# Solar robotic pool skimmer

**Who needs it, and why**
- Owners of private pools who net leaves and insects off the water every day. They want a solar-powered robot boat that stays afloat all season and does it for them.

**Volume and cost**
- 50,000 a year, at a factory cost of €120 or less.
- We are a plastics moulder. Our largest press locks with 8,000 kN, and we have no line for welding large housings.

**Skimming**
- Sweep a 40 m² pool at least once in two hours.
- Take floating debris up to 240 mm across, and keep everything from 0.7 mm up.
- Store 8 litres. The owner lifts out up to 1 kg of wet leaves from the pool's edge, without tools, releasing them with 10 N or less.

**Energy**
- 7.2 V nominal, as in our other cordless products.
- Mean draw 2.4 W; 28 hours of running without sun.
- Five hours of full sun must replace 24 hours of running.
- A plug-in charge, out of the water, within 8 hours.

**Size and handling**
- Packed: at most 600 × 560 × 250 mm.
- Dry mass: at most 7.5 kg, carried by one person.

**Pool and surroundings**
- Chlorinated or salt water and full sun, all season.
- All electrics to IP68.
- Finds its way round walls, and leaves no marks on liner or tiles when it touches them.
- Some pools have ledges 100 to 120 mm under the surface. The owner must be able to set the robot so that it doesn't strand on them.

**Design reasoning**

## What the brief adds up to

- **Energy.** 28 h × 2.4 W = 67 Wh. A day takes 24 × 2.4 = 58 Wh. If heat, a low sun and the charger lose half, five hours of sun call for 58 × 2 / 5 = 23 W of cells.
- **Flotation.** 6.54 kg dry needs 6.5 litres of displacement. Leaves weigh next to nothing afloat.
- **Lifting.** (6.54 + 1) × 9.81 = 74 N, doubled for a jerk: 148 N, or 74 N per hand. Whoever lifts by one handle puts all 148 N on it.
- **Press.** At 40 N/mm² in the cavity, 8,000 kN closes on 200,000 mm².

## Two hulls, a deck and a drawer

| Question | Chosen | Loses, and why |
|---|---|---|
| Body | Two hulls, a frame and a deck | One wide hull: even 500 × 450 mm needs 9,000 kN |
| Flotation | Foam in hulls that may flood | Sealed hulls: over a metre of watertight seam each, and no welding line |
| Emptying | Drawer that leaves through the bow | Deck hatch: a plain lid of 274 × 270 mm takes 0.074 of the 0.129 m² of cells and leaves about 10 W; a lid with cells needs a lead that flexes at every emptying |
| Intake | Driven roller over a sill | Bare sill: nothing flows in while the boat turns on the spot |
| Steering | Two propellers 292 mm apart | One propeller and a rudder: no steering without way on |
| Propeller motor | Wet rotor, no shaft seal | Dry motor: its lip seal would wear through 54,000 turns an hour at cruise |

The tunnel between the hulls is 286 mm wide and takes a 270 mm inlet. The 24 W laminate, 402 × 321 mm, covers most of the deck. The bow wheels set the width and, with the stern rollers, the length.

The frame is the largest moulding. Its outline of about 390 × 505 mm, less six windows of 82 × 76 mm, asks for about 6,400 kN. Handle openings 190 mm long and about 33 mm high lie under its edges.

## Keeping the sill at the water line

Foam fills each hull from just above the keel to just over the water line. The stern fins flood. I estimate that the boat floats 2.4° stern down, because pack and box sit aft, with water 88 mm above the keel at the inlet. The sill is at 74 mm, so 14 mm of water runs over it. Trim needs a tank test.

The roller is 38 mm across and passes the sill by 2.3 mm. Its motor gives 0.15 N m at 60 rpm. Gears of 19 and 13 teeth turn that into 88 rpm and 0.10 N m, so the tips run at 0.17 m/s. Lifting 100 g of wet leaves at a tip takes 0.1 × 9.81 × 0.019 = 0.019 N m.

The motor stays in the left hull and the roller leaves with the drawer, so the gears must part. The pinion stands straight above the roller gear. A drawer 1 mm out of place then changes the 24.1 mm centre distance by only 0.02 mm. A shoe on a land of the hull carries the downward part of the tooth force.

A floating flap behind the sill shuts when the flow reverses. A servo would be a fourth drive, which the cost aim rules out. Bare, the flap would leave about 1.7 mm at each side and 2.2 mm between its pivot and the front wall. It therefore has TPE lips. Measured from the boat's middle, they reach 134.9 mm at the pivot and 135.1 mm near the flap's edge, where the side walls stand at 135.2 and 135.6 mm when it is shut: gaps of 0.3 and 0.5 mm. If the flap slides 0.3 mm across until a lip touches, the wider gap on the other side grows to about 0.7 mm, which is the limit itself. Longer end bosses must stop that slide. Along the pivot the lips take up 3.6 of the 3.9 mm from its axis to the front wall and leave 0.3 mm.

## Thrust from a small battery

At 0.15 m/s the wetted front, about 0.04 m² with a drag coefficient of 1, takes ½ × 1,000 × 0.15² × 0.04 = 0.45 N. Each propeller gives 2 N at 1,500 rpm, hence 2 × (900/1,500)² = 0.72 N at 900 rpm cruise. It needs 0.012 N m at full speed; the motor is rated 0.015 and peaks at 0.04. PTFE washers and plain plastic bushes, wetted by the pool, carry shaft and thrust.

Estimated draw at cruise: 2 × 0.7 W for thrusters, 0.6 W for the roller, 0.4 W for boards, together 2.4 W. Four 21700 cells, two in series and two in parallel, hold 7.2 × 9.4 = 67.7 Wh.

At that draw 28 hours would leave nothing for old or cold cells. Without sun the controller therefore cruises at 750 rpm. Each thruster then draws about 0.7 × (750/900)³ = 0.41 W, and the boat 2 × 0.41 + 0.6 + 0.4 = 1.8 W. That makes 51 Wh in 28 hours, three quarters of a new pack. Each propeller still gives 2 × (750/1,500)² = 0.5 N.

## Walls and ledges

Two pairs of ultrasonic transducers look ahead. If the boat does touch, soft-tyred bow wheels, side bumpers and stern rollers meet the wall. Four bars slide 45 mm down by hand and catch on a ledge's face once the bow is over it, so the boat rides no further.

## Releasing the basket

A button in the nose moves 4.8 mm and tips a sprung hook out of the drawer's top bar. The latch spring presses with 6 to 8 N at 12 mm from the pivot, and the button pushes at 21 mm. With friction from the two leaf springs that pop the drawer out, the finger needs about 7 N.

## Materials and tools for 50,000 a year

| Pieces | Material | Process and what it asks |
|---|---|---|
| Deck, frame, hulls, covers, box, pods | ASA, for sun | Injection moulded; 0.7° draft on bosses, slides for side openings |
| Basket | PP | Moulded round three die-cut nylon meshes |
| Basket front | ASA | Moulded, with slides behind the cheeks |
| Floats | Closed-cell foam | Moulded, trapped between hull and cover |
| Propellers | PP-GF30 | Moulded, left- and right-handed |
| Gears, hook, bars, wheel hubs | Acetal | Moulded |
| Tyres; bumpers, roller vanes and flap lips | TPU; TPE | Moulded, tyres over their hubs and lips over the flap |
| Roller core | Stainless 316 | Sawn square tube |
| Propeller shafts | Stainless 316 | Headed, turned, milled, ground |
| Charging contacts | Titanium grade 2 | Headed, thread rolled |
| Leaf springs | Stainless 301 | Stamped and bent |
| Gasket, key pad, charging cover | Silicone | Pressed |

Laminate, pack, motors, transducers, shaft seal, O-ring, bushes, connectors and screws are bought.

## Leads that survive flooded hulls

Pack and main board share a box between the sterns. Its lid squeezes a 2 mm silicone cord to 1.5 mm. Six leads end in M8 plugs on sealed sockets in the lid. Key board, sensor boards and charging port are potted. The slow roller motor can live with a lip seal and an O-ring.

## Assembly and service

1. Fit float, bars, wheel and stern roller to each hull, and the roller drive to the left one. Close it with its cover and add the pod.
2. Fit port and latch to the frame; build the box and screw it to the frame, then the hulls.
3. Fit and pot the nose electronics in the upturned deck, bond in the laminate and screw the deck down.
4. Mate the six plugs through the drawer's empty room. Service starts here too.
5. Add guards, propellers and the finished drawer.

## Check against the brief

| Target | Verdict |
|---|---|
| 50,000 a year, 8,000 kN, no welding | Press and joints met: about 6,400 kN for the largest tool; housings are screwed. Cycle times and press hours for the volume are still to be worked out |
| €120 | Not costed; a priced parts list is due before release. Direct-drive thrusters, the unpowered flap and unsealed hulls serve it; 84 tapping screws work against it |
| Packed size | Bare boat met: 534 × 505 × 228 mm, bars stowed, against 600 × 560 × 250 mm; a carton must fit in the 22 mm of height left |
| 7.5 kg, one person | Mass met: 6.54 kg; the two handles are to be tested at 148 N each |
| 40 m² in two hours | To be tested; 0.27 × 0.15 × 3,600 = 146 m² an hour before overlap |
| Debris 240 mm across | Width met: 270 mm inlet, 29 mm high; passing the roller is to be tested |
| Keep 0.7 mm | Mesh 0.55 mm; in reverse the lips of the shut flap leave 0.5 mm, but about 0.7 mm at one side if it slides across, until its end bosses are longer; to be tested in reverse and for free swing |
| 8 litres, 1 kg | About 9.2 litres to the rim, but only about 5 under the water line: a filling test must show 8, or the basket must grow; lifting out 1 kg is to be tested |
| No tools, 10 N | About 7 N, to be tested |
| 7.2 V | Met: two cells in series, 2 × 3.6 V |
| 2.4 W, 28 h | To be tested; at 2.4 W, 67.7 Wh leaves no reserve for old or cold cells. Without sun the controller therefore cruises at 750 rpm, and 28 hours take about 51 Wh; the sweep has room for it |
| Five hours of sun | 24 W against 23 W needed, if the guessed loss of half holds; to be tested, and the draw cut if it doesn't |
| Charge in 8 h | About 5 h estimated; to be tested |
| Water, sun, IP68 | To be tested; the roller motor's lip seal is the wearing part. Chlorine can attack acetal and salt can pit 301 springs; soak tests decide on other grades |
| Walls, no marks | To be tested; the stern rollers are hard acetal and need a soft tread if they mark |
| Ledges at 100 to 120 mm | Bars reach about 135 mm under the surface; to be tested |

Still open:
- Buoyancy in reserve is only about 2 kg by estimate; the cages' weight and a season's soaking of the foam must be reckoned in.
- The hook clears the bar by about 0.4 mm, which tolerances may use up; it needs a shallower nose or more button travel.

Trade-offs I accept:
- The bars' detents hold about 8 N each by estimate, so the bars slide up if the boat is set down on them.
- The two thruster plugs are alike, and so are the solar and charger plugs, so their leads carry printed sleeves: left, right, solar, charger.

What I don't accept: the propeller guards fend off steps, not fingers. Each propeller needs a cage that keeps a child's finger off the blades; it will cost some thrust, so the 0.7 W per thruster has to be measured with it. This need is missed. Still to be worked out are openings that stop the finger ahead of the blades, beside, below and astern of them, yet don't clog with leaves, and a seat that lets the propeller be changed.

The model below still lacks the cages and the flap's longer end bosses, and the slower cruise is yet to be programmed. I hold back release until cages, end bosses and slower cruise are in, the handles have borne 148 N each and the open points above are settled.

design.py (build123d, millimetres) builds the pieces and their assembly, and ends with product, the parts list, where each made piece names the folder of its shop programs. Its other words: bodies: what moves as one, the first standing still; joins: how the copies of a body hold; joints: a tree, each at 0 in the pose drawn; after: joints that move first; holds_by: the pair that keeps a setting, or hand, or load; lifted: off the floor for this move; stops: copies that meet at the end of a range; couples: gears, screws, belts and cables; followers: pushed along until they touch; springs: their two ends; cables: drawn only; order: each copy with the way it comes from, and how far; show: about six seconds of the product at work; comes_out: pulls right out; bends: pressed aside as the other moves; yearly: how many are made in a year; spec: the ratings, loads, sizes and flows of such a product; drives: what moves each axis; tools: tool points with their payload; balances: it walks, flies, swims or balances. Part 1 of 3:

FILE: design.py
"""Solar catamaran pool skimmer: two hulls, a raised solar deck, a drawer basket, two propellers and an intake roller.

Millimetres. z up from the keels, the bow toward -y, the left hull at +x.
"""
import math
from functools import cache

from build123d import *


# ---------------------------------------------------------------- general
WALL = 3.0  # large shells
RIB = 2.0
DRAFT, SEAT_DRAFT = 0.7, 0.55
SEAM = 0.3  # gap between two shells
SPRUE_HOLE = 5  # left where a sprue is drilled out
PILOT, CLEAR, BOSS = 2.4, 3.2, 6.4  # for 2.9 mm thread-forming screws (ISO 1478)
WELL_BORE, WELL_WALL, WELL_FLOOR = 6.6, 1.8, 2.4  # sunken screw seats

# ---------------------------------------------------------------- hulls
TUNNEL_X = 143
# y, height of the hull's top edge
SHEER = [(-330, 168), (-225, 164.5), (-180, 163), (-138, 160), (-85, 156), (34, 147), (143, 138), (213, 131), (330, 118)]
SHEER_X, SHEER_DRAFT = 212, 1.5
WAIST_Z, BROW_Z, TRANSOM_Z = 84, 138, (36, 105)
# Side outlines of the hull: x, keel height, y of the bow at z = 0, at the waist and at the brow, y of the stern
HULL_ROWS = [(TUNNEL_X, 40, -140, -196, -206, 226), (149, 28, -152, -204, -215, 230), (163, 15, -174, -217, -228, 238), (180, 6.5, -191, -228, -239, 246),
             (200, 1.2, -206, -238, -248, 253), (222, 0, -214, -247, -255, 258.5), (256, -0.8, -222, -254, -260, 261)]
# Sections of the cover: y, x of the top edge, x and z of the upper crease, x and z of the lower crease, x at the keel
COVER_ROWS = [(-330, 214, 218, 142, 208, 72, 178), (-260, 213, 236, 139, 227, 66, 197), (-200, 212, 246, 136, 238, 61, 207), (-130, 212, 249, 131, 245, 58, 217),
              (-30, 210, 248, 124, 246, 54, 222), (100, 203, 242, 116, 241, 48, 221), (200, 199, 233, 110, 233, 41, 217), (260, 198, 225, 105, 225, 36, 212), (330, 196, 214, 99, 214, 31, 204)]
SHOULDER_CROWN, CHINE_CROWN = 4.5, 2.5
CHEEK_X, CHEEK_Z, CHEEK_R = 163.5, 55, 16  # recess for the basket's cheek
GEAR_BAY = (-122, 111.5)  # its rear end and top beside the roller gears
LAND_Z, LAND_X, LAND_HALF = 55.8, 149, 7  # the basket's shoe rests on this land, under the roller gear
CASE_PILOT, LEAD_SLOT = 29.75, (152, 123.5, 28, 15)  # seat of the motor case; y, z and size of the slot that passes its plug
POD_WALL_X, POD_BAY_Y, PROP_BAY_Y = 164, 128, 196
FIN_X, FIN_LEAN = 189, 5
RAIL_Z, RAIL_X, RAIL_Y = (115.2, 118.8), 139.3, (-165, 120)  # groove for the basket's flange
# Screws from hull to cover: y, z, x where they meet
SHELL_SCREWS = [(-239.5, 146, 216), (-201, 24, 201), (-150, 138, 225), (-20, 134, 221), (100, 128, 213), (240, 88, 213), (237, 26, 206), (8, 24, 217)]
FRAME_POSTS = [(153, -125, 172), (177, -125, 172), (153, 105, 154), (177, 105, 154)]  # x, y, top
GUSSET = 11  # how far the ribs of those posts and of the frame's wells reach fore and aft
HULL_SPRUE = (15, 98)  # y, z
# Foam fills each hull but its fin, which floods: she floats 2.4 degrees stern down, with the water line half-way up the inlet
FLOAT_SIDE = [(-262, 10.5), (186, 10.5, 6), (186, 115, 6), (-198, 103, 6), (-198, 62, 8), (-262, 62)]
BUMPER = ((-112, 76.5), (232, 56))  # y, z of its ends
BUMPER_W, BUMPER_OUT, BUMPER_SUNK, BARBS, BARB_HOLE = 6.4, 3.8, 1.0, 6, 3
WHEEL_AT, WHEEL_D, WHEEL_H, WHEEL_PIN = (222.5, -236, WAIST_Z), 60, 15, (4, 28)
TYRE_BORE = 49
CASTOR_AT, CASTOR_D, CASTOR_H, CASTOR_PIN = (221, 253.5, 54), 26, 3, (3, 16)  # the stern rollers

# ---------------------------------------------------------------- anti-stranding bars
BAR_Y, BAR_X, BAR_W, BAR_T, BAR_TRAVEL = (-65, 95), 206, 20, 7.5, 45
GUIDE_Z, GUIDE_SCREW_Y, GUIDE_SCREW_Z, EAR_T = (16, 56), 17.5, 49, 2
BAR_PLAY, LEAF_T, LEAF_R, NOTCH_Z, NOTCH_DEEP = 0.3, 0.5, 2, 23, 1.6

# ---------------------------------------------------------------- deck and frame
# Half of the deck's crease in plan: x, y, and how far the skirt under it leans out, in degrees
CREASE = [(0, -246, 5), (60, -244.5, 5), (105, -241, 6), (137, -236, 8), (158, -228, 13), (173, -212, 17), (183, -186, 16), (189, -148, 14), (192, -83, 12), (192, 15, 9),
          (189, 105, 6), (185, 175, 3.5), (179, 209, 3), (167, 229, 3), (148, 242, 3), (118, 249, 3), (62, 253, 3), (0, 254, 3)]
CREASE_PLANE, SEAM_PLANE, PANEL_PLANE = (196, 0.06), (186, 0.054), (201.5, 0.088)  # height at y = 0, fall toward the stern
# Rings of the crown over the crease: half width, nose, stern, plane, droop at the sides
CROWN = [(186, -237.5, 250.5, (201.5, 0.072), 1.8), (173, -220, 242, (204.5, 0.083), 2.4), (157, -198, 229, (206, 0.091), 2.9), (136, -172, 210, (205, 0.095), 0)]
SKIRT_FOOT, CHIN_Z, STEP_Y, BRIDGE_Z = 100, 171, -178, (110, 118.5, 121)
BRIDGE = [(177.7, 226), (177.7, 246.5, 3), (155, 248, 80), (118, 255.5, 200), (62, 260, 600)]
HANDLE_Y = (-101, 91)
PANEL = [(158.5, -178, 14), (162, -100, 900), (162, 150, 900), (159, 221, 16), (86, 224.5, 900), (-86, 224.5, 900), (-159, 221, 16), (-162, 150, 900), (-162, -100, 900), (-158.5, -178, 14), (-85, -180.5, 900), (85, -180.5, 900)]
PANEL_T, TAPE_T, LEDGE, CROSS_Y = 3, 0.8, 12, 20
PANEL_GAP = 1.5  # round the laminate, for the scatter of both and for frost
CELL_GAPS, CELL_ROWS, CELL_PITCH, CELL_MIDDLE = (0, 25, 80, 135), 12, 34, 22
DECK_SCREWS = [(58, -230, 203), (120, -171, None), (120, CROSS_Y, None), (140, 235, None)]  # x, y, height if in a well
DECK_PAD = 3.7  # the frame's thickness under these screws
VENT_ROWS = [(68, 10), (72.5, 9), (68, 8), (64, 3), (59.5, 3), (55, 3), (52, 3), (47.5, 3), (39, 4)]  # rear wall: first x, slots
VENT_TOP, VENT_PITCH, VENT_SIZE = 167, (9, 5), (6.6, 2.6)
PORT_Z, PORT_SEAT_Y, PORT_SIZE, PORT_FLOOR, PORT_WALL = 155.5, 251, (62, 24), 2, 1.7
COVER_BRIM, BRIM_Y = (62, 25), (258, 259.6)
PORT_BACK_Y, TETHER, TETHER_D, TETHER_END_Y = 237.5, (21, PORT_Z + 5.5), 2.2, 222  # potting cup behind the port, and the cover's tether
MAGNET, MAGNET_Y = (10, 3), PORT_SEAT_Y - 1.2  # holds the charger's head
CONTACT_X, CONTACT_HEAD, CONTACT_NECK, CONTACT_L, CONTACT_THREAD = 10, (5.5, 1.5), (3.4, 1.8), 11.5, 9.1  # the knurled neck keeps it from turning
WASHER_T, NUT_T, TERMINAL_T = 0.5, 2.4, 0.8
SENSORS = [(94.5, -242, 38), (139.5, -234.8, 58)]  # x, y of the mouth, turn of the sleeve's slanted mouth
SENSOR_Z, SLEEVE_D, TRANSDUCER = 193, 23, (16, 10)
BEZEL = [(76, 178.5, 6), (163, 178.5, 5), (154, 206.5, 12), (81, 206.5, 11)]
BEZEL_SEAM = (0.5, 0.3)  # width and depth of the lines from each bezel down to the deck's edge
LIGHT = [(-212, 204.5), (-211, 203), (-161, 199), (-164, 206.5), (-166, 207.5), (-210.5, 211), (-212, 209.5)]
KEY_Y, KEYS, KEY_SEAT_Z, KEY_BOARD_Z, KEY_SCREW_X = -203, (62, 19), 217, 208, 41
BOARD_T, SWITCH_H, KEY_GAP = 1.6, 5.2, 0.1  # the gap opens as the key board springs against the pad's rim
KEY_FOOT_Z, KEY_RIM, KEY_BEAD = KEY_BOARD_Z + BOARD_T - 0.2, 1.75, (0.9, 0.4)  # the pad's rim, and width and height of the sealing bead under it
KEY_BOARD, KEY_RESIN_Z = (96, 26), 202.7  # it is potted in a well of the deck, down to this height
SENSOR_BOARD_AT, SENSOR_BOARD, SENSOR_SCREW_X = (118, -198.5, 204.4), (76, 24), 26.5  # it hangs face down, potted in a clear cup
CUP_WALL, CUP_POST, CUP_DEEP, POT_GAP, POT_RIM = 1.6, 2, 11, 0.6, 0.5  # room round a potted board, and rim above the resin
SIDE_PLUG_H, SENSOR_PARTS_H = 4.4, 5.2  # how far the parts stand from those boards
HARNESS_HOLE = (0, 140)
WINDOW_X, WINDOW_YS = (50, 132), [(-158, -82), (-68, 8), (32, 108)]  # they lighten the frame and air the laminate's back

# ---------------------------------------------------------------- basket latch, inside
BUTTON_W, BUTTON_Z, BUTTON_BACK, BUTTON_TRAVEL = 42, (195, 216), -226, 4.8
HOOK_Y, HOOK_Z, HOOK_PIN, KEEPER_SCREW = -205, 178, CASTOR_PIN, (15, -199)
CATCH_Y = (-240, -227.35)  # the window in the basket's top bar; its rear edge rests on the hook
SPRING_Z, SPRING_Y, SPRING_D, SPRING_WIRE, SPRING_FREE = 190, (-203, -183), 6, 0.6, 28

# ---------------------------------------------------------------- basket, roller and flap
BASKET_X, BASKET_Y, BASKET_Z, BASKET_R, BASKET_WALL = 136.9, (-135, 135), (16, 152), 32, 2.4  # sizes at the front of its floor
FLOOR_RISE = 2  # degrees, toward the stern
INLET, SILL_Z = (270, 29), 74
MESH_T = 0.3
FRONT_BACK = -137
FRONT_SCREWS = [(133, 156, -158), (127, 110, -146)]  # x, z, y where front and basket meet
ROLLER_Y, ROLLER_Z, ROLLER_D, ROLLER_L, CORE, CORE_WALL, SECTIONS = -157, 70, 38, 266, 8, 1, 4  # the vanes pass the sill by 2.3
JOURNAL_BUSH, JOURNAL_PLAY, BUSH_X, COLLAR_X, COLLAR_D = (10, 12, 7, 18), 0.2, 140.5, 141.9, 13
# The pinion stands straight above the roller gear, so the drawer's place along its rails doesn't change their centre distance
MODULE, GEAR_TEETH, PINION_TEETH, GEAR_X, GEAR_W, MESH_ANGLE, SPREAD = 1.5, 13, 19, 143.5, 8, 90, 0.1
OVERTRAVEL = 2  # the basket goes this far past its latch to its stops
ROD_L, NUT_WEB = 300, 2.5  # tie rod through the roller
FLAP_Y, FLAP_Z, FLAP_L, FLAP_W, FLAP_T, FLAP_REST, FLAP_SWING = -129.4, SILL_Z - 2, 35, 267, 1.6, 10, 86
LIP_X, LIP_R, LIP_T = 134.9, 3.6, 0.6  # the flap's soft lips: reach to the sides, reach from the pivot's axis, thickness

# ---------------------------------------------------------------- drives, inside
CENTRES = MODULE * (GEAR_TEETH + PINION_TEETH) / 2 + SPREAD
PINION_Y, PINION_Z = ROLLER_Y + CENTRES * math.cos(math.radians(MESH_ANGLE)), ROLLER_Z + CENTRES * math.sin(math.radians(MESH_ANGLE))
MOTOR_X, MOTOR_D, MOTOR_L, CASE_L, CASE_EAR, CASE_EAR_T = 160.1, 25, 52, 57, 23, 2.5
MOTOR_CABLE, SEAL_SEAT, SEAL_L = 4, 6.5, 6
PROP_X, PROP_Z, PROP_D, PROP_PITCH, BLADES = 146, 44, 62, 35, 3  # at 1500 rpm it takes 0.012 N m and gives 2 N
POD_Y, POD_D, POD_L, POD_WALL, POD_SCREW, CAP_SCREW = 148, 33, 48, 2, (20, 20.5), 20
POD_PEG_Y, POD_PEG_D = 32, 3  # two pegs of the hull set the pod's foot
STATOR, ROTOR, SHAFT_BUSH = (28, 16, 18, 40), (15, 16.2, 41.8), (5, 7, 5, 11)
SHAFT_D, SHAFT_Y, SHAFT_FLAT, SHAFT_FLAT_L = 5, (9.5, 68), 0.4, 11
SHAFT_COLLAR, SHAFT_KNURL = (7, 2.5), (5.06, 12)  # diameter and length: the rotor is pressed over the knurl, up to the collar
HUB_D, HUB_Y = 21, (53.5, 73)
GUARD_Y, GUARD_HALF, GUARD_RAIL, GUARD_TOP_X, GUARD_SCREW_Z = 217, 14, 7, 78, 20
GUARD_Z, GUARD_T, GUARD_SEAT_X = 7, 3.7, 183.5

# ---------------------------------------------------------------- electronics box, inside
TUB_Z, TUB_X, TUB_Y, TUB_WALL, TUB_RIM_Z = 68, (88, 99), (152, 236), 2.6, 122
GROOVE_W, GROOVE_WALL, GASKET_D = 2.6, 1.7, 2
LID_SCREWS = [(0, 145.5), (50, 145.5), (-50, 145.5), (105.5, 158), (-105.5, 158), (105.5, 230), (-105.5, 230), (62, 242.5), (-62, 242.5), (0, 242.5)]
TUB_SCREWS = [(124, 165), (124, 216)]
CELL, CELL_Y, CELL_Z, PAD_T = (21.6, 71), 217, 72.6, 3  # 21700 cells in their wrap
MAIN_BOARD_AT, MAIN_BOARD, MAIN_SCREW = (0, 180, 99), (176, 46), (83, 18)
BOARD_RESTS = [(27, -17), (14, 18)]  # posts under the plugs
# Sealed M8 sockets in the lid: lead, x, kind, and the way in which its angled plug points, in degrees from +x
SOCKETS = {"right": (-67.5, "Thruster", 180), "solar": (-40.5, "Supply", 90), "dock": (-13.5, "Supply", 90), "nose": (13.5, "Nose", 90), "roller": (40.5, "Roller", 50), "left": (67.5, "Thruster", 0)}
SOCKET_Y, HEADER_Y = 162, 170  # the row of sockets, and the row of headers for their tails on the main board
EJECTOR_SCREW, EJECTOR_W, EJECTOR_PRELOAD = TUB_SCREWS[0], 14, 14  # the preload is in degrees, at the bend that sets the leg forward


# ================================================================ shapes that many pieces use
def tan(degrees):
    return math.tan(math.radians(degrees))


def both(rows):
    """Places on the left side, and their mirror images."""
    return [(side * row[0], *row[1:]) for side in (1, -1) for row in rows]


def along(rows, at):
    """The row at a station between the given ones, on curves that never overshoot them."""
    steps = [b[0] - a[0] for a, b in zip(rows, rows[1:])]
    rates = [[(v - u) / h for u, v in zip(a[1:], b[1:])] for a, b, h in zip(rows, rows[1:], steps)]
    slopes = [rates[0], *([2 * p * q / (p + q) if p * q > 0 else 0 for p, q in zip(a, b)] for a, b in zip(rates, rates[1:])), rates[-1]]
    k = min(max(sum(row[0] <= at for row in rows) - 1, 0), len(steps) - 1)
    h = steps[k]
    t = (at - rows[k][0]) / h
    return [(1 + 2 * t) * (1 - t) ** 2 * a + t * (1 - t) ** 2 * h * p + t * t * (3 - 2 * t) * b + t * t * (t - 1) * h * q
            for a, b, p, q in zip(rows[k][1:], rows[k + 1][1:], slopes[k], slopes[k + 1])]


def spot(axis, u, v, w):
    """The point at w on an axis; u and v are the other two coordinates, in the order x, y, z."""
    return Vector(*{"x": (w, u, v), "y": (u, w, v), "z": (u, v, w)}[axis])


def outline(axis, corners, w, grow=0.0):
    """A closed wire through corners (u, v) or (u, v, radius), moved outward by grow."""
    points = [Vector(c[0], c[1]) for c in corners]
    hand = math.copysign(1, sum(a.cross(b).Z for a, b in zip(points, points[1:] + points[:1])))
    runs = []
    for k, (corner, here) in enumerate(zip(corners, points)):
        into, out = (here - points[k - 1]).normalized(), (points[(k + 1) % len(points)] - here).normalized()
        turn = math.atan2(into.cross(out).Z, into.dot(out))
        here += Vector(into.Y + out.Y, -into.X - out.X) * (hand * grow / (1 + into.dot(out)))
        if len(corner) == 2:
            runs.append([here])
            continue
        radius = max(corner[2] + grow * hand * math.copysign(1, turn), 0.2)
        leg = radius * math.tan(abs(turn) / 2)
        runs.append([here - into * leg, here + (out - into).normalized() * (radius / math.cos(turn / 2) - radius), here + out * leg])
    runs = [[spot(axis, p.X, p.Y, w) for p in run] for run in runs]
    edges = []
    for run, following in zip(runs, runs[1:] + runs[:1]):
        edges += [Edge.make_three_point_arc(*run)] if len(run) == 3 else []
        edges.append(Edge.make_line(run[-1], following[0]))
    return Wire(edges)


def prism(axis, corners, start, end, draft=0.0, grow=0.0):
    """An outline extruded along an axis; draft narrows it toward its end."""
    first = outline(axis, corners, start, grow)
    if not draft:
        return Solid.extrude(Face(first), spot(axis, 0, 0, end - start))
    return Solid.make_loft([first, outline(axis, corners, end, grow - abs(end - start) * tan(draft))], ruled=True)


def rect(u0, u1, v0, v1, radius=0):
    return [(u, v, radius) if radius else (u, v) for u, v in ((u0, v0), (u1, v0), (u1, v1), (u0, v1))]


def patch(u, v, width, height, radius=0):
    return rect(u - width / 2, u + width / 2, v - height / 2, v + height / 2, radius)


def post(axis, u, v, d, start, end, draft=0.0):
    """A round post of diameter d at its start; draft narrows it toward its end."""
    plane, length = Plane(spot(axis, u, v, start), z_dir=spot(axis, 0, 0, end - start)), abs(end - start)
    return Solid.make_cone(d / 2, d / 2 - length * tan(draft), length, plane) if draft else Solid.make_cylinder(d / 2, length, plane)


def boss(axis, u, v, face, root):
    return post(axis, u, v, BOSS, face, root, -DRAFT)


def pilot(axis, u, v, face, end):
    """The hole in a boss for a thread-forming screw, with its lead-in."""
    way = math.copysign(1, end - face)
    return post(axis, u, v, PILOT, face, end, SEAT_DRAFT).fuse(post(axis, u, v, PILOT + 0.7, face - way * 0.1, face + way * 0.45, 45))


def well(axis, u, v, face, mouth, wall=WELL_WALL):
    """A hollow tower whose floor lies at face and takes a screw's head; wall 0 gives its bore."""
    way = math.copysign(1, mouth - face)
    return post(axis, u, v, WELL_BORE + 2 * wall, face + way * WELL_FLOOR * (1 - wall / WELL_WALL), mouth, -DRAFT)


def well_cuts(axis, u, v, face, mouth):
    way = math.copysign(1, mouth - face)
    return [well(axis, u, v, face, mouth, 0), post(axis, u, v, CLEAR, face - way * 0.01, face + way * (WELL_FLOOR + 1))]


def level(plane, y):
    return plane[0] - plane[1] * y


def mirrored(shape):
    return shape.mirror(Plane.YZ)


def turned(profile, axis=Axis.Z):
    """A round piece from its half section (radius, place along the axis)."""
    with BuildPart() as piece:
        with BuildSketch(Plane.XZ if axis == Axis.Z else Plane.XY):
            Polygon(*[p[::-1] if axis == Axis.X else p for p in profile], align=None)
        revolve(axis=axis)
    return piece.part


# ================================================================ hulls
def sheer(y, x=SHEER_X):
    return along(SHEER, y)[0] - (SHEER_X - x) * tan(SHEER_DRAFT)


def hull_section(x, inset):
    """The hull's side outline at x: stem, top edge, stern and keel."""
    rates = [b - a for a, b in zip(along(HULL_ROWS, x - 0.5), along(HULL_ROWS, x + 0.5))]
    keel, foot, waist, brow, stern = (v + way * inset * math.hypot(1, rate, lean)
                                      for v, rate, way, lean in zip(along(HULL_ROWS, x), rates, (1, 1, 1, 1, -1), (0, 0.65, 0.25, 0, 0)))
    first = (waist - foot) / WAIST_Z
    bend = ((brow - waist) / (BROW_Z - WAIST_Z) - first) / BROW_Z
    stem = [Vector(x, foot + first * z + bend * z * (z - WAIST_Z), z) for z in (keel + (BROW_Z - keel) * k / 4 for k in range(5))]
    fore, aft = brow + 32 - inset, stern - 30 + inset
    top = [Vector(x, y, sheer(y, x) - inset) for y in (fore + (aft - fore) * k / 8 for k in range(9))]
    transom = [Vector(x, stern, TRANSOM_Z[1]), Vector(x, stern, keel + TRANSOM_Z[0] - inset), Vector(x, stern - 12, keel)]
    return Wire([Edge.make_spline(stem, parameters=list(range(5))),
                 Edge.make_bezier(stem[-1], Vector(x, brow - 0.5, sheer(brow, x) - inset), top[0]),
                 Edge.make_spline(top, parameters=list(range(9))),
                 Edge.make_bezier(top[-1], Vector(x, stern, sheer(stern, x) - inset), transom[0]),
                 Edge.make_line(*transom[:2]), Edge.make_line(*transom[1:]), Edge.make_line(transom[2], stem[0])])


@cache
def hull_loft(inset=0.0):
    start, end = TUNNEL_X + inset, HULL_ROWS[-1][0]
    return Solid.make_loft([hull_section(start + (end - start) * (k / 9) ** 1.5, inset) for k in range(10)])


def cover_section(y, depth):
    """All that lies inboard of the cover at y, and at least depth under its skin."""
    top_x, upper_x, upper_z, lower_x, lower_z, keel_x = along(COVER_ROWS, y)
    lap = 4 if depth < WALL else depth - WALL
    top = Vector(top_x - lap, y, sheer(y, top_x) + 1.2 + 0.4 * lap * (depth < WALL) - 1.6 * depth)
    upper, lower = Vector(upper_x - depth, y, upper_z - 0.2 * depth), Vector(lower_x - depth, y, lower_z + 0.2 * depth)
    keel = Vector(keel_x - 0.6 * 30 - 1.3 * depth, y, -30)
    arcs = [Edge.make_bezier(top, (top + upper) / 2 + Vector(1.3, 0, 1.6) * SHOULDER_CROWN, upper),
            Edge.make_bezier(upper, (upper + lower) / 2 + Vector(1.2, 0, 0), lower),
            Edge.make_bezier(lower, (lower + keel) / 2 + Vector(1.8, 0, -0.9) * CHINE_CROWN, keel)]
    back = [keel, Vector(100, y, -30), Vector(100, y, 210), Vector(top.X, y, 210), top]
    return Wire(arcs + [Edge.make_line(a, b) for a, b in zip(back, back[1:])])


@cache
def flank(depth=0.0):
    return Solid.make_loft([cover_section(y, depth) for y in range(-300, 301, 50)])


def flank_x(y, z):
    """x of the cover's skin between its creases."""
    _, upper_x, upper_z, lower_x, lower_z, _ = along(COVER_ROWS, y)
    return lower_x + (upper_x - lower_x) * (z - lower_z) / (upper_z - lower_z) + 0.4


def hull_recesses(grow=0.0):
    """Bays for the basket's cheek and the roller gears at the bow, for pod and propeller at the stern."""
    side = [(-290, 30), (GEAR_BAY[0], 30), (*GEAR_BAY, 10), (-190, GEAR_BAY[1], 8), (-190, 200), (-290, 200)]
    front = [(120, CHEEK_Z - 0.6), (CHEEK_X, CHEEK_Z, CHEEK_R), (CHEEK_X, 190), (120, 190)]
    cheek = prism("x", side, TUNNEL_X, 175, 1.5, grow).fuse(prism("x", side, TUNNEL_X, 130, -1.5, grow)).clean() & prism("y", front, -280, -80, grow=grow)
    plan = lambda z: [(120, POD_BAY_Y - 3), (POD_WALL_X, POD_BAY_Y, 6), (POD_WALL_X, PROP_BAY_Y, 3.2), (FIN_X - z * tan(FIN_LEAN), PROP_BAY_Y + 1, 6), (FIN_X - z * tan(FIN_LEAN), 300), (120, 300)]
    return [cheek, Solid.make_loft([outline("z", plan(z), z, grow) for z in (-10, 150)], ruled=True)]


@cache
def hull_body(inset=0.0):
    return hull_loft(inset).cut(*hull_recesses(inset))


def hull_wells():
    """y, z and x of the floor of every sunken screw seat in the hull."""
    guides = [(y + side * GUIDE_SCREW_Y, GUIDE_SCREW_Z, BAR_X + BAR_T + BAR_PLAY - EAR_T) for y in BAR_Y for side in (1, -1)]
    case = [(PINION_Y + side * CASE_EAR, PINION_Z, MOTOR_X + CASE_L - CASE_EAR_T) for side in (1, -1)]
    return SHELL_SCREWS, guides, case


def wheel_slots(grow=0.0):
    """Slots for the bow wheel and the stern roller, through hull and cover."""
    (x, y, z), (cx, cy, cz) = WHEEL_AT, CASTOR_AT
    return [prism("x", rect(y - 45, y + WHEEL_D / 2 + 1.5, z - WHEEL_H / 2 - 1, z + WHEEL_H / 2 + 1, 1.5), x - WHEEL_D / 2 - 1, 262, -0.5, grow),
            prism("x", rect(cy - CASTOR_D / 2 - 1, cy + 25, cz - CASTOR_H / 2 - 1, cz + CASTOR_H / 2 + 1, 1), cx - CASTOR_D / 2 - 1, 262, -0.5, grow)]


def pin_seats():
    """Centre, pin, and half the height of the slot, for the bow wheel and the stern roller."""
    return [(WHEEL_AT, WHEEL_PIN, WHEEL_H / 2 + 1), (CASTOR_AT, CASTOR_PIN, CASTOR_H / 2 + 1)]


def bar_notches():
    """Each has room for a finger beside the bar's foot."""
    return [prism("x", patch(y, 0, BAR_W + 7, 12), BAR_X - 13, 230, -3) for y in BAR_Y]


def side_bosses():
    """y, z and x of the seat for the screws of pod and guard."""
    pod = [(POD_Y + POD_SCREW[0], PROP_Z + side * POD_SCREW[1], POD_WALL_X) for side in (1, -1)]
    return pod + [(GUARD_Y, GUARD_SCREW_Z, FIN_X - GUARD_SCREW_Z * tan(FIN_LEAN))]


def hull_ports():
    """Where the roller motor and its lead pass the left hull's wall."""
    inside = CHEEK_X + WALL
    seat = [(0, 150), (CASE_PILOT / 2, 150), (CASE_PILOT / 2, inside - 0.6), (CASE_PILOT / 2 + 1, inside + 0.4), (0, inside + 0.4)]
    return [Pos(0, PINION_Y, PINION_Z) * turned(seat, Axis.X), prism("x", patch(*LEAD_SLOT, 5), POD_WALL_X - 1, POD_WALL_X + WALL + 1)]


def gusset(x, y, tip, root, half):
    """A rib fore and aft through a post: half wide at the height tip, and spreading to its root."""
    return Solid.make_loft([outline("z", patch(x, y, thick, 2 * reach), z) for z, thick, reach in ((tip, RIB - 0.2, half), (root, RIB + 0.3, GUSSET))], ruled=True)


@cache
def hull_shell():
    """What both inner hulls share."""
    with BuildPart() as hull:
        add(hull_body())
        add(hull_body(WALL), mode=Mode.SUBTRACT)
        add(flank(WALL + SEAM), mode=Mode.INTERSECT)
        inner = hull_body(WALL / 2)
        seats, guides, _ = hull_wells()
        add([well("x", y, z, x, 140) & inner for y, z, x in seats + guides])
        add([boss("x", y, z, x + 12, x + 1) & inner for y, z, x in side_bosses()])
        for (x, y, z), (d, _), half in pin_seats():  # shelves above and below each wheel carry its pin
            way = math.copysign(1, y)
            for side in (1, -1):
                shelf = rect(y - way * (d + 5), y + way * 40, z + side * (half - 0.2), z + side * (half + 2.6))
                add(prism("x", shelf, x + d / 2 - 0.2, 165, -0.5) & inner)
            add(post("z", x, y, d + 0.1, z - half - 4, z + half + 4).fuse(prism("z", rect(x, x + d, y - d / 2 - 0.05, y + d / 2 + 0.05), z - half - 4, z + half + 4)), mode=Mode.SUBTRACT)
        add([prism("x", rect(*RAIL_Y, z, z + side * 2.4, 0.6), RAIL_X, TUNNEL_X + 0.5, -0.5) for z, side in zip(RAIL_Z, (-1, 1))])
        add([boss("z", x, y, top, sheer(y, x) - 1) for x, y, top in FRAME_POSTS])
        add([gusset(x, y, top - 0.5, sheer(y, x) - 1.5, BOSS / 2 + 0.8) for x, y, top in FRAME_POSTS])
        add([post("x", POD_Y + POD_PEG_Y, PROP_Z + side * POD_SCREW[1], POD_PEG_D, POD_WALL_X + 0.1, POD_WALL_X - 2.2, 3) for side in (1, -1)])
        add([pilot("z", x, y, top, top - 12.5) for x, y, top in FRAME_POSTS], mode=Mode.SUBTRACT)
        add([cut for y, z, x in seats + guides for cut in well_cuts("x", y, z, x, 139.5)], mode=Mode.SUBTRACT)
        add([pilot("x", y, z, x - 0.2, x + 9.5) for y, z, x in side_bosses()], mode=Mode.SUBTRACT)
        add(wheel_slots() + bar_notches() + [scallop(2.5), post("x", *HULL_SPRUE, SPRUE_HOLE, TUNNEL_X - 1, TUNNEL_X + WALL + 1)], mode=Mode.SUBTRACT)
    return hull.part


def make_left_hull():
    with BuildPart() as hull:
        add(hull_shell())
        seats = hull_wells()[2]
        add([well("x", y, z, x, CHEEK_X + 1) for y, z, x in seats])
        ramp = [(ROLLER_Y - LAND_HALF - 8, CHEEK_Z - 1.5), (ROLLER_Y - LAND_HALF, LAND_Z), (ROLLER_Y + LAND_HALF, LAND_Z), (ROLLER_Y + LAND_HALF + 2, CHEEK_Z - 1.5)]
        add(prism("x", ramp, TUNNEL_X, LAND_X + 5, -SEAT_DRAFT))
        add([cut for y, z, x in seats for cut in well_cuts("x", y, z, x, CHEEK_X - 1)] + hull_ports(), mode=Mode.SUBTRACT)
    return hull.part


def make_right_hull():
    with BuildPart() as hull:
        add(mirrored(hull_shell()))
    return hull.part


def bumper_line(share):
    return [a + (b - a) * share for a, b in zip(*BUMPER)]


def bumper_band(grow=0.0):
    (y0, z0), (y1, z1), half = *BUMPER, BUMPER_W / 2
    return prism("x", [(y0, z0 - half, 2.5), (y1, z1 - half, 2.5), (y1, z1 + half, 2.5), (y0, z0 + half, 2.5)], 215, 262, grow=grow)


def barb_places():
    return [bumper_line((k + 0.3) / (BARBS - 0.4)) for k in range(BARBS)]


def scallop(grow=0.0):
    """The hollow in the cover over the bow wheel."""
    (_, y, z), long, deep = WHEEL_AT, 23 + 1.6 * grow, 12.5 + grow
    with BuildPart() as spindle:
        with BuildSketch():
            with BuildLine():
                ThreePointArc((0, -long), (deep, 0), (0, long))
                Line((0, long), (0, -long))
            make_face()
        revolve(axis=Axis.Y)
    return Pos(flank_x(y, z + 10) + 6, y + 1, z + WHEEL_H / 2 + 1) * Rot(0, 0, -9) * spindle.part


@cache
def make_left_cover():
    with BuildPart() as cover:
        add(flank() & hull_loft())
        add(flank(WALL), mode=Mode.SUBTRACT)
        inner = flank(WALL / 2)
        seats, guides, _ = hull_wells()
        seats = seats + [(y, z, x + EAR_T + LEAF_T) for y, z, x in guides]
        add([boss("x", y, z, x, 255) & inner for y, z, x in seats])
        add(scallop(2.2) & inner)
        for (x, y, z), (d, length), half in pin_seats():  # fingers shut the shelves' notches and bar the pin's ends
            for side in (1, -1):
                finger = [(x + d / 2 + 0.05, half + 0.6), (x + d / 2 + 0.05, length / 2 + 0.2), (x - d / 2, length / 2 + 0.4), (x - d / 2, length / 2 + 2.6), (250, length / 2 + 3.2), (250, half + 0.3)]
                add(prism("y", [(u, z + side * v) for u, v in finger], y - RIB / 2, y + RIB / 2) & inner)
        add([pilot("x", y, z, x, x + max(11.8, 0.8 * (flank_x(y, z) - WALL - x) * (48 < z < 100))) for y, z, x in seats], mode=Mode.SUBTRACT)
        add(wheel_slots() + [scallop()], mode=Mode.SUBTRACT)
        add(bumper_band(0.15) - flank(BUMPER_SUNK), mode=Mode.SUBTRACT)
        add([post("x", y, z, BARB_HOLE, 215, 262) for y, z in barb_places()], mode=Mode.SUBTRACT)
        y, z = bumper_line(-0.037)  # drain slot ahead of the bumper
        add(prism("x", patch(y, z, 20, BUMPER_W, 2.5), 230, 262), mode=Mode.SUBTRACT)
    return cover.part


def make_right_cover():
    with BuildPart() as cover:
        add(mirrored(make_left_cover()))
    return cover.part


@cache
def make_left_bumper():
    with BuildPart() as bumper:
        add(bumper_band() & flank(-BUMPER_OUT))
        add(flank(BUMPER_SUNK - 0.02), mode=Mode.SUBTRACT)
        for y, z in barb_places():
            back = flank_x(y, z) - WALL - 0.6
            add(Pos(back, y, z) * turned([(0, -3), (1, -3), (1.95, -0.5), (1.95, 0), (1.4, 0), (1.4, 4), (0, 4)], Axis.X))
    return bumper.part


def make_right_bumper():
    with BuildPart() as bumper:
        add(mirrored(make_left_bumper()))
    return bumper.part


def float_pockets(left):
    """Hollows in the float's outer side, for the bars and the roller motor."""
    half = [(13.6, -10), (13.6, 41, 4), (24.6, 41, 3), (24.6, 57, 3), (13.6, 57, 4), (13.6, 130)]
    bar = half + [(-c[0], *c[1:]) for c in reversed(half)]
    pockets = [prism("x", [(y + c[0], *c[1:]) for c in bar], BAR_X - 3.5, 252, -3) for y in BAR_Y]
    return pockets + [prism("x", rect(PINION_Y - 29.5, PINION_Y + 29.5, PINION_Z - 16, 130, 8), 160, 262, -3)] * left


@cache
def float_block(left):
    """Closed-cell foam; the bilge drains along the keel under it"""
    with BuildPart() as block:
        add(hull_body(WALL + 0.4) & flank(WALL + 0.8))
        add(prism("x", FLOAT_SIDE, 140, 262, -3), mode=Mode.INTERSECT)
        seats, guides, _ = hull_wells()
        add([post("x", y, z, 13.6 if z != GUIDE_SCREW_Z else 13.2, 146, 262, DRAFT) for y, z, x in seats + guides if z < WAIST_Z], mode=Mode.SUBTRACT)
        add([post("x", y, z, 9, x - 1, x + 13, 2) for y, z, x in side_bosses()], mode=Mode.SUBTRACT)
        add(float_pockets(left) + [post("x", y, z, 5.4, flank_x(y, z) - WALL - 4.5, 262, -1) for y, z in barb_places()], mode=Mode.SUBTRACT)
    return block.part


def make_left_float():
    return float_block(True)


def make_right_float():
    with BuildPart() as block:
        add(mirrored(float_block(False)))
    return block.part


def make_wheel_hub():
    bore, rim, half = WHEEL_PIN[0] / 2 + 0.1, TYRE_BORE / 2, WHEEL_H / 2
    upper = [(bore + 0.08, half + 0.3), (bore + 0.5, half + 0.7), (4.4, half + 0.7), (4.6, 1.2), (rim - 2.3, 1.2), (rim - 2.1, half), (rim - 0.15, half), (rim, 1), (rim + 1.2, 0.9)]
    with BuildPart() as hub:
        with BuildSketch(Plane.XZ):
            Polygon((bore, 0), *upper, *[(r, -z) for r, z in reversed(upper)], align=None)
        revolve(axis=Axis.Z)
    return hub.part


def make_tyre():
    with BuildPart() as tyre:
        Cylinder(WHEEL_D / 2, WHEEL_H)
        fillet(tyre.edges().filter_by(GeomType.CIRCLE), 1.5)
        with Locations(*[(0, 0, k * WHEEL_H / 4.4) for k in (-1, 0, 1)]):
            Torus(WHEEL_D / 2 + 0.35, 0.8, mode=Mode.SUBTRACT)
        add(make_wheel_hub(), mode=Mode.SUBTRACT)
        Cylinder(TYRE_BORE / 2 - 1, WHEEL_H, mode=Mode.SUBTRACT)
    return tyre.part


def make_stern_roller():
    with BuildPart() as roller:
        Cylinder(CASTOR_D / 2, CASTOR_H)
        fillet(roller.edges().filter_by(GeomType.CIRCLE), 1.2)
        Cylinder(3.6, CASTOR_H + 1.4)
        Hole(CASTOR_PIN[0] / 2 + 0.15)
    return roller.part


# ================================================================ anti-stranding bars; x = 0 is the bar's back
def make_bar():
    foot, head = GUIDE_Z[0], GUIDE_Z[1] + BAR_TRAVEL
    side = [(BAR_W / 2 + 3, 1.5, 2.5), (BAR_W / 2 + 3, foot), (BAR_W / 2, foot), (BAR_W / 2, head), (BAR_W / 2 + 3, head), (BAR_W / 2 + 3, head + 4, 1)]
    with BuildPart() as bar:
        add(prism("x", side + [(-c[0], *c[1:]) for c in reversed(side)], 0, BAR_T, 0.6))
        pitch = (head + 0.2) / 8
        add([prism("x", patch(0, 2.7 + (k + 0.5) * pitch, BAR_W + 1.6 if k == 0 else BAR_W - 4.4, pitch - 2.2, 1.5), 0, BAR_T - 3, 2) for k in range(8)], mode=Mode.SUBTRACT)
        for k in range(3):  # stowed, half and fully down
            z, wide = NOTCH_Z + k * BAR_TRAVEL / 2, 1.5 * NOTCH_DEEP
            add(prism("y", [(BAR_T + 0.5, z - wide - 0.75), (BAR_T - NOTCH_DEEP, z, 1.5), (BAR_T + 0.5, z + wide + 0.75)], -5.5, 5.5), mode=Mode.SUBTRACT)
    return bar.part


def make_bar_guide():
    half, top = BAR_W / 2 + BAR_PLAY, BAR_T + BAR_PLAY
    with BuildPart() as guide:
        add(prism("x", rect(-half - RIB, half + RIB, *GUIDE_Z), top, -BAR_PLAY - RIB, 0.6))
        add(prism("x", patch(0, GUIDE_SCREW_Z, 2 * GUIDE_SCREW_Y + 12, 13, 5), top, top - EAR_T))
        add(prism("x", rect(-half, half, 0, 70), -BAR_PLAY, top + 1, -0.6), mode=Mode.SUBTRACT)
        add([post("x", side * GUIDE_SCREW_Y, GUIDE_SCREW_Z, CLEAR, 0, top) for side in (1, -1)], mode=Mode.SUBTRACT)
    return guide.part


def strip(axis, path, start, end):
    """A strip of spring steel bent along path (u, v), from start to end across."""
    points = [Vector(*p) for p in path]
    ways = [(b - a).normalized() for a, b in zip(points, points[1:])]
    sides = []
    for hand in (1, -1):
        side = []
        for point, into, out in zip(points, ways[:1] + ways, ways + ways[-1:]):
            p = point + Vector(into.Y + out.Y, -into.X - out.X) * (hand * LEAF_T / 2 / (1 + into.dot(out)))
            turn = into.cross(out).Z
            side.append((p.X, p.Y, LEAF_R + LEAF_T * (turn * hand > 0)) if abs(turn) > 1e-6 else (p.X, p.Y))
        sides += side[::hand]
    return prism(axis, sides, start, end)


DETENT_X = BAR_T + BAR_PLAY + LEAF_T / 2
DETENT_TONGUE, DETENT_SLOT, DETENT_ROOT = 9, 2.5, 47
DETENT_KICK_Z, DETENT_PRELOAD = 45, 8  # at this height the tongue is bent toward the bar, so many degrees further than it sits
DETENT_PATH = [(DETENT_X, GUIDE_Z[1]), (DETENT_X, DETENT_KICK_Z), (DETENT_X - 0.2, NOTCH_Z + 2.65), (DETENT_X - 2.25, NOTCH_Z), (DETENT_X + 0.42, NOTCH_Z - 3.5)]
DETENT_PLATE = [(12, 30, 1), (12, 43, 1), (23, 43, 4), (23, GUIDE_Z[1], 4), (-23, GUIDE_Z[1], 4), (-23, 43, 4), (-12, 43, 1), (-12, 30, 1)]


def make_detent_spring():
    """Closes the guide, and its tongue drops into the bar's notches."""
    half = DETENT_TONGUE / 2
    with BuildPart() as spring:
        add(prism("x", DETENT_PLATE, DETENT_X - LEAF_T / 2, DETENT_X + LEAF_T / 2))
        add(prism("x", rect(-half - DETENT_SLOT, half + DETENT_SLOT, 20, DETENT_ROOT), 0, 12), mode=Mode.SUBTRACT)
        add(strip("y", DETENT_PATH, -half, half))
        add([post("x", side * GUIDE_SCREW_Y, GUIDE_SCREW_Z, CLEAR, 0, 12) for side in (1, -1)], mode=Mode.SUBTRACT)
    return spring.part


# ================================================================ deck and frame
def ring(points):
    """A closed smooth wire, symmetric about x = 0, through the points of its left half."""
    run = [0.0]
    for a, b in zip(CREASE, CREASE[1:]):
        run.append(run[-1] + math.dist(a[:2], b[:2]))
    halves = [(points, 1), ([Vector(-p.X, p.Y, p.Z) for p in points], -1)]
    return Wire([Edge.make_spline(half, [Vector(way, 0, 0), Vector(-way, 0, 0)], parameters=run, scale=False) for half, way in halves])


def crease_points(inset):
    """Points of the crease moved inward, each with the way in which the skirt falls from it."""
    plan = [Vector(x, y) for x, y, _ in CREASE]
    plan = [Vector(-plan[1].X, plan[1].Y), *plan, Vector(-plan[-2].X, plan[-2].Y)]
    for before, here, after, (_, _, lean) in zip(plan, plan[1:], plan[2:], CREASE):
        way = ((here - before).normalized() + (after - here).normalized()).normalized()
        out = Vector(way.Y, -way.X)
        p = here - out * (inset * 0.96)
        yield Vector(p.X, p.Y, level(CREASE_PLANE, p.Y) - 0.35 * inset), out * tan(lean) - Vector(0, 0, 1)


@cache
def skirt(inset=0.0):
    """The superstructure from under the hulls' tops up to the crease."""
    points = list(crease_points(inset))
    return Solid.make_loft([ring([p + fall * (p.Z - SKIRT_FOOT) for p, fall in points]), ring([p for p, _ in points])], ruled=True)


@cache
def cabin(inset=0.0):
    """Skirt and crown as one body."""
    half, nose, stern = max(c[0] for c in CREASE), CREASE[0][1], CREASE[-1][1]
    rings = [ring([p for p, _ in crease_points(inset)])]
    for (wide, fore, aft, plane, droop), share in zip(CROWN, (0.55, 0.25, 0.1, 0)):
        wide, fore, aft = wide - share * inset, fore + share * inset, aft - share * inset
        plan = [(x * wide / half, fore + (y - nose) * (aft - fore) / (stern - nose)) for x, y, _ in CREASE]
        rings.append(ring([Vector(x, y, level(plane, y) - droop * (x / wide) ** 2 - inset * math.sqrt(1 - share**2)) for x, y in plan]))
    below, above = skirt(inset).faces().sort_by(Axis.Z), Solid.make_loft(rings).faces().sort_by(SortBy.AREA)
    return Solid(Shell(below[:-1] + above[:-1]))


PANEL_PLACE = Pos(0, 0, PANEL_PLANE[0]) * Rot(-math.degrees(math.atan(PANEL_PLANE[1])), 0, 0)


def panel_recess(grow=0.0):
    """The laminate's bed, and the bevel that rises from it to the rim."""
    wires = [outline("z", PANEL, w, g + grow) for w, g in ((-PANEL_T - TAPE_T - grow, 0.3), (0.4 - 0.4 * grow, 0.6 + 0.15 * grow), (12, 13))]
    return PANEL_PLACE * Solid.make_loft(wires, ruled=True)


def open_fields():
    """Under the laminate, between ledge and cross"""
    edge, fore, aft = PANEL[1][0] - LEDGE - 3, PANEL[0][1] + LEDGE + 3, PANEL[3][1] - LEDGE
    return [rect(side * 20, side * edge, y0, y1, 10) for side in (1, -1) for y0, y1 in ((fore, CROSS_Y - 12), (CROSS_Y + 12, aft))]


def deck_windows():
    return [PANEL_PLACE * prism("z", field, -PANEL_T - TAPE_T - WALL - 0.5, 0) for field in open_fields()]


def under_deck(grow=0.0):
    """What lies under the lower edge of the deck: chin, hull tops, the handle's front edge, the seam to the frame."""
    y = HANDLE_Y[0]
    edge = [(-290, CHIN_Z + 5), (-203, CHIN_Z, 6), (-195, sheer(-195) + SEAM, 6), (-150, sheer(-150) + SEAM, 600), (y, sheer(y) + SEAM), (y + 5, level(SEAM_PLANE, y + 5), 13), (290, level(SEAM_PLANE, 290))]
    return prism("x", edge + [(290, 60), (-290, 60)], -240, 240, grow=grow)


def plate_z(y):
    """Underside of the frame's top plate."""
    return level(SEAM_PLANE, y) - WALL

def deck_seats():
    """x, y and the height at which frame and deck meet, for each screw between them."""
    return [(x, y, z or level(SEAM_PLANE, y) + (DECK_PAD - WALL) / 2) for x, y, z in both(DECK_SCREWS)]


def button_window():
    return [prism("y", rect(-BUTTON_W / 2 - 0.3, BUTTON_W / 2 + 0.3, BUTTON_Z[0] - 0.3, BUTTON_Z[1] + 0.3, 3.3), -229, -290, -0.5),
            prism("z", rect(-18, 18, -245, -231, 4), BUTTON_Z[1] - 1, 230)]


def bezel_windows():
    return [prism("y", corners, -220, -290, -0.5) for corners in (BEZEL, [(-c[0], *c[1:]) for c in BEZEL])]


def light_windows(play=0.0):
    """Tapered, so that the windows seat in them from outside."""
    return [prism("x", LIGHT, side * 162, side * 240, -3, -1 - play) for side in (1, -1)]


def key_window(grow=0.0):
    return prism("z", patch(0, KEY_Y, *KEYS, 6), KEY_SEAT_Z - 0.01, 230, -1, grow)


def bezel_seams():
    wide, deep = BEZEL_SEAM
    lines = [prism("y", rect(x - wide / 2, x + wide / 2, CHIN_Z - 1, BEZEL[0][1] + 7), -215, -270) - skirt(deep) for x in (BEZEL[0][0] + 1, BEZEL[1][0] - 3)]
    return lines + [mirrored(line) for line in lines]


KEY_WELL = patch(0, KEY_Y, KEY_BOARD[0] + 2 * POT_GAP, KEY_BOARD[1] + 2 * POT_GAP, 2 + POT_GAP)
CUP_TOP = SENSOR_BOARD_AT[2] + CUP_POST + CUP_WALL


def nose_board_screws():
    """x, y and the height of the deck's boss: for the key board, and for the cups of the sensor boards."""
    x, y, _ = SENSOR_BOARD_AT
    return both([(KEY_SCREW_X, KEY_Y, KEY_BOARD_Z + BOARD_T)]), both([(x + way * SENSOR_SCREW_X, y, CUP_TOP) for way in (1, -1)])


def make_deck():
    with BuildPart() as deck:
        add(cabin())
        add(cabin(WALL) - panel_recess(WALL), mode=Mode.SUBTRACT)
        add(under_deck(), mode=Mode.SUBTRACT)
        inner = cabin(WALL / 2)
        keys, cups = nose_board_screws()
        seats = deck_seats() + keys + cups
        add([boss("z", x, y, z, 228) & inner for x, y, z in seats])
        add(band(KEY_WELL, 0, 1.5, KEY_RESIN_Z - POT_RIM, 228, -SEAT_DRAFT) & inner)
        add(prism("z", patch(0, KEY_Y, KEYS[0] + 5, KEYS[1] + 5, 8), KEY_SEAT_Z, 228, -1) & inner)
        for side in (1, -1):  # ribs beside the button stop its lugs
            add(prism("z", rect(side * (BUTTON_W / 2 + 0.7), side * (BUTTON_W / 2 + 2.4), -255, BUTTON_BACK - 3.12), BUTTON_Z[0] + 1, 225, -0.5) & inner)
        add([panel_recess(), key_window(), *deck_windows(), *button_window(), *bezel_windows(), *light_windows()], mode=Mode.SUBTRACT)
        add(bezel_seams(), mode=Mode.SUBTRACT)
        add(post("z", 0, CROSS_Y, SPRUE_HOLE, SEAM_PLANE[0], PANEL_PLANE[0]), mode=Mode.SUBTRACT)
        add([pilot("z", x, y, z, z + (8.8 if y < STEP_Y else 7.2)) for x, y, z in seats], mode=Mode.SUBTRACT)
    return deck.part


def make_solar_panel():
    """Laminate on its backer, with the gaps between its strings of cells and a potted junction box; z = 0 is its face."""
    with BuildPart() as panel:
        add(prism("z", PANEL, 0, -PANEL_T, grow=0.3 - PANEL_GAP))
        add([prism("z", patch(x, CELL_MIDDLE, 1.2, 392), -0.2, 1) for x in {side * x for x in CELL_GAPS for side in (1, -1)}], mode=Mode.SUBTRACT)
        add([prism("z", patch(0, CELL_MIDDLE + (k - CELL_ROWS / 2) * CELL_PITCH, 312, 0.6), -0.1, 1) for k in range(1, CELL_ROWS)], mode=Mode.SUBTRACT)
        add(prism("z", patch(-45, 75, 30, 36, 3), -PANEL_T, -PANEL_T - 8.5))
    return panel.part


PANEL_TAPE = rect(2 - PANEL[0][0], PANEL[0][0] - 2, PANEL[0][1] + 2, PANEL[3][1] - 2, 16)


def make_panel_tape():
    """Double-sided foam tape; it lets deck and laminate swell differently in the sun"""
    with BuildPart() as tape:
        add(prism("z", PANEL_TAPE, 0, TAPE_T))
        add([prism("z", field, 0, TAPE_T) for field in open_fields()], mode=Mode.SUBTRACT)
    return tape.part


def under_frame(grow=0.0):
    """What lies under the frame's lower edge: chin, step, top plate, the handle's rear edge, hull tops, bridge."""
    y = HANDLE_Y[1]
    edge = [(-290, CHIN_Z), (STEP_Y - 0.9, CHIN_Z, 4), (STEP_Y + 0.6, plate_z(STEP_Y)), (y - 19, plate_z(y - 19), 16), (y, sheer(y) + SEAM), (160, sheer(160) + SEAM, 900),
            (BRIDGE[0][1] - 1, sheer(BRIDGE[0][1] - 1) + SEAM), (BRIDGE[0][1], BRIDGE_Z[1]), (290, BRIDGE_Z[1])]
    return prism("x", edge + [(290, 60), (-290, 60)], -240, 240, grow=grow)


def below_plate(depth, fore=-290):
    """All that lies at least depth under the frame's top face."""
    top = [(-290, CHIN_Z + WALL - depth), (STEP_Y - 0.7 - WALL + depth, CHIN_Z + WALL - depth), (STEP_Y + 0.8 - WALL + depth, level(SEAM_PLANE, STEP_Y - WALL) - depth)]
    top = top if fore < STEP_Y else [(fore, level(SEAM_PLANE, fore) - depth)]
    return prism("x", top + [(290, level(SEAM_PLANE, 290) - depth), (290, 60), (fore, 60)], -240, 240)


def vents():
    slot = Solid.extrude(Face(Wire([Edge.make_ellipse(VENT_SIZE[0] / 2, VENT_SIZE[1] / 2, Plane.XZ)])), (0, 13, 0))
    places = [(x + k * VENT_PITCH[0], VENT_TOP - row * VENT_PITCH[1]) for row, (x, count) in enumerate(VENT_ROWS) for k in range(count)]
    return [Pos(x, along(CREASE[:-7:-1], abs(x))[0] - 6, z) * slot for x, z in both(places)]


def port_window(grow=0.0, start=246, end=290, draft=0.0):
    return prism("y", patch(0, PORT_Z, *PORT_SIZE, 7), start, end, draft, grow)


def frame_wells():
    """x, y, floor and mouth of the wells: down to the hulls' posts, and up to the deck in the nose."""
    return [(x, y, z, level(SEAM_PLANE, y) + 1) for x, y, z in both(FRAME_POSTS)], [(x, y, z, CHIN_Z - 1) for x, y, z in both(DECK_SCREWS) if z]


def tub_post(x, y, wall=WELL_WALL):
    """A long boss for the box, hollow from above."""
    return post("z", x, y, 4.6 + 2 * wall, BRIDGE_Z[0] + TUB_WALL + 12 * (1 - wall / WELL_WALL), level(SEAM_PLANE, y) + 1, -DRAFT)


def make_frame():
    chin, pin_top = CHIN_Z + WALL, HOOK_Z + HOOK_PIN[0] / 2
    with BuildPart() as frame:
        add(skirt() & below_plate(0, HANDLE_Y[0] + 19))
        add(skirt(WALL + 0.5) & below_plate(0))
        add(prism("z", BRIDGE + [(-c[0], *c[1:]) for c in reversed(BRIDGE)], BRIDGE_Z[1], BRIDGE_Z[2]))
        add([under_frame(), skirt(WALL) & below_plate(WALL, 0)], mode=Mode.SUBTRACT)
        # walls round the handle pockets
        fore, aft = HANDLE_Y[0] - 1, HANDLE_Y[1] + 1
        plan = [(210, fore), (TUNNEL_X + RIB, fore, 6), (TUNNEL_X + RIB, aft, 6), (210, aft), (210, aft + 1.7), (TUNNEL_X + 0.3, aft + 1.7, 7.7), (TUNNEL_X + 0.3, fore - 1.7, 7.7), (210, fore - 1.7)]
        room = prism("x", [(y, sheer(y, 200) + SEAM) for y in (-110, -50, 30, 100)] + [(100, plate_z(100) + 1), (-110, plate_z(-110) + 1)], 140, 215)
        pocket = prism("z", plan, 138, 195, -0.5) & room
        pocket = (pocket & skirt(WALL / 2)) - prism("z", rect(188.8, 220, -120, 0), 195, 138, -DRAFT)
        add([pocket, mirrored(pocket)])
        down, up = frame_wells()
        top = below_plate(WALL / 2, -150)
        add([well("z", *w) & top for w in down] + [well("z", x, y, z, CHIN_Z + 1) for x, y, z, _ in up] + [tub_post(x, y) & top for x, y in both(TUB_SCREWS)])
        add([gusset(x, y, z + 3, plate_z(y) + 1.2, WELL_BORE / 2 + WELL_WALL + 0.8) for x, y, z, _ in down])
        pads = [(x, y, z) for x, y, z in deck_seats() if y > STEP_Y]
        add([post("z", x, y, 7.6, z, z - DECK_PAD) for x, y, z in pads])
        add([boss("z", x, y, z, CHIN_Z + 1) for x, y, z in both([(*KEEPER_SCREW, pin_top)])])
        for side in (1, -1):  # bearings of the hook's pin, and rails with the button's inner stop
            add(prism("z", rect(side * 5.3, side * 10, HOOK_Y - 4, HOOK_Y + 4), pin_top, CHIN_Z + 1, -DRAFT))
            add(prism("z", rect(side * 16, side * 17.8, -238, BUTTON_BACK + BUTTON_TRAVEL + 3), BUTTON_Z[0] - 0.2, CHIN_Z + 1, -0.5))
            add(prism("z", rect(side * 16, side * 20.5, BUTTON_BACK + BUTTON_TRAVEL, BUTTON_BACK + BUTTON_TRAVEL + 2), BUTTON_Z[0] + 5, CHIN_Z + 1, -0.5))
        add(prism("x", [(HOOK_Y - 1.53, pin_top + 1), (HOOK_Y - 1.53, HOOK_Z - 1.5, 1.5), (HOOK_Y + 1.53, HOOK_Z - 1.5, 1.5), (HOOK_Y + 1.53, pin_top + 1)], -HOOK_PIN[1] / 2 - 0.2, HOOK_PIN[1] / 2 + 0.2), mode=Mode.SUBTRACT)
        # cradle of the latch spring
        cradle = [(-5, -188), (-3.3, -188), (-3.3, SPRING_Y[1] + 0.07), (3.3, SPRING_Y[1] + 0.07), (3.3, -188), (5, -188), (5, STEP_Y - 1.9), (-5, STEP_Y - 1.9)]
        add([prism("z", cradle, SPRING_Z + 4, CHIN_Z + 1, -0.5), prism("z", rect(-3.4, 3.4, -188, -186.3), SPRING_Z - SPRING_D / 2, CHIN_Z + 1, -0.5)])
        add([cut for w in down + up for cut in well_cuts("z", *w)] + [tub_post(x, y, 0) for x, y in both(TUB_SCREWS)], mode=Mode.SUBTRACT)
        add([post("z", x, y, CLEAR, z + 1, z - 6) for x, y, z in pads], mode=Mode.SUBTRACT)
        add([pilot("z", x, y, pin_top, CHIN_Z - 1) for x, y in both([KEEPER_SCREW])], mode=Mode.SUBTRACT)
        add([pilot("z", x, y, BRIDGE_Z[0] + TUB_WALL, BRIDGE_Z[0] + TUB_WALL + 10) for x, y in both(TUB_SCREWS)], mode=Mode.SUBTRACT)
        add([prism("z", rect(-2.8, 2.8, -241.5, -224, 1), CHIN_Z - 1, chin + 0.5), prism("z", patch(*HARNESS_HOLE, 70, 44, 8), 170, 185)], mode=Mode.SUBTRACT)
        add([prism("z", rect(side * WINDOW_X[0], side * WINDOW_X[1], *ys, 10), CHIN_Z, 200) for side in (1, -1) for ys in WINDOW_YS], mode=Mode.SUBTRACT)
        add(vents() + [port_window(0.13), post("z", 0, 0, SPRUE_HOLE, 180, 190)], mode=Mode.SUBTRACT)
    return frame.part


# ---------------------------------------------------------------- fittings of the deck
@cache
def make_left_bezel():
    with BuildPart() as bezel:
        add([prism("y", BEZEL, -215, -270, grow=-0.02) & cabin(0.6), prism("y", BEZEL, -215, -270, grow=1.4) & cabin(WALL + 0.05)])
        add(cabin(WALL + 1.2), mode=Mode.SUBTRACT)
        for x, y, _ in SENSORS:
            add(post("y", x, SENSOR_Z, SLEEVE_D + 2.2, y + 17.6, y - 12, -DRAFT) & cabin(WALL / 2))
            add([post("y", x, SENSOR_Z, SLEEVE_D - 0.6, y + 16, y - 14, -1), post("y", x, SENSOR_Z, SLEEVE_D - 6, y + 15, y + 19)], mode=Mode.SUBTRACT)
    return bezel.part


def make_right_bezel():
    with BuildPart() as bezel:
        add(mirrored(make_left_bezel()))
    return bezel.part


def make_sensor_sleeve():
    """Rubber horn that keeps the transducer's ringing out of the deck; its mouth is slanted like the nose."""
    seat = 0.97 * TRANSDUCER[0] / 2
    with BuildPart() as sleeve:
        add(turned([(SLEEVE_D / 2 - 0.8, -3.2), (SLEEVE_D / 2 + 0.2, -3.2), (SLEEVE_D / 2, 15.4), (SLEEVE_D / 2 - 0.6, 16), (seat, 16), (seat, 6), (seat - 0.7, 6), (seat - 0.7, 5.2)], Axis.Y))
        split(bisect_by=Plane((0, 0, 0), z_dir=(0, 1, -tan(11))), keep=Keep.TOP)
    return sleeve.part


def make_transducer():
    with BuildPart() as transducer:
        add(post("y", 0, 0, TRANSDUCER[0], 6, 6 + TRANSDUCER[1]))
        chamfer(transducer.edges().filter_by(GeomType.CIRCLE), 0.4)
    return transducer.part


@cache
def make_left_light():
    with BuildPart() as light:
        add(light_windows(0.09)[0] & cabin())
        add(cabin(WALL), mode=Mode.SUBTRACT)
    return light.part
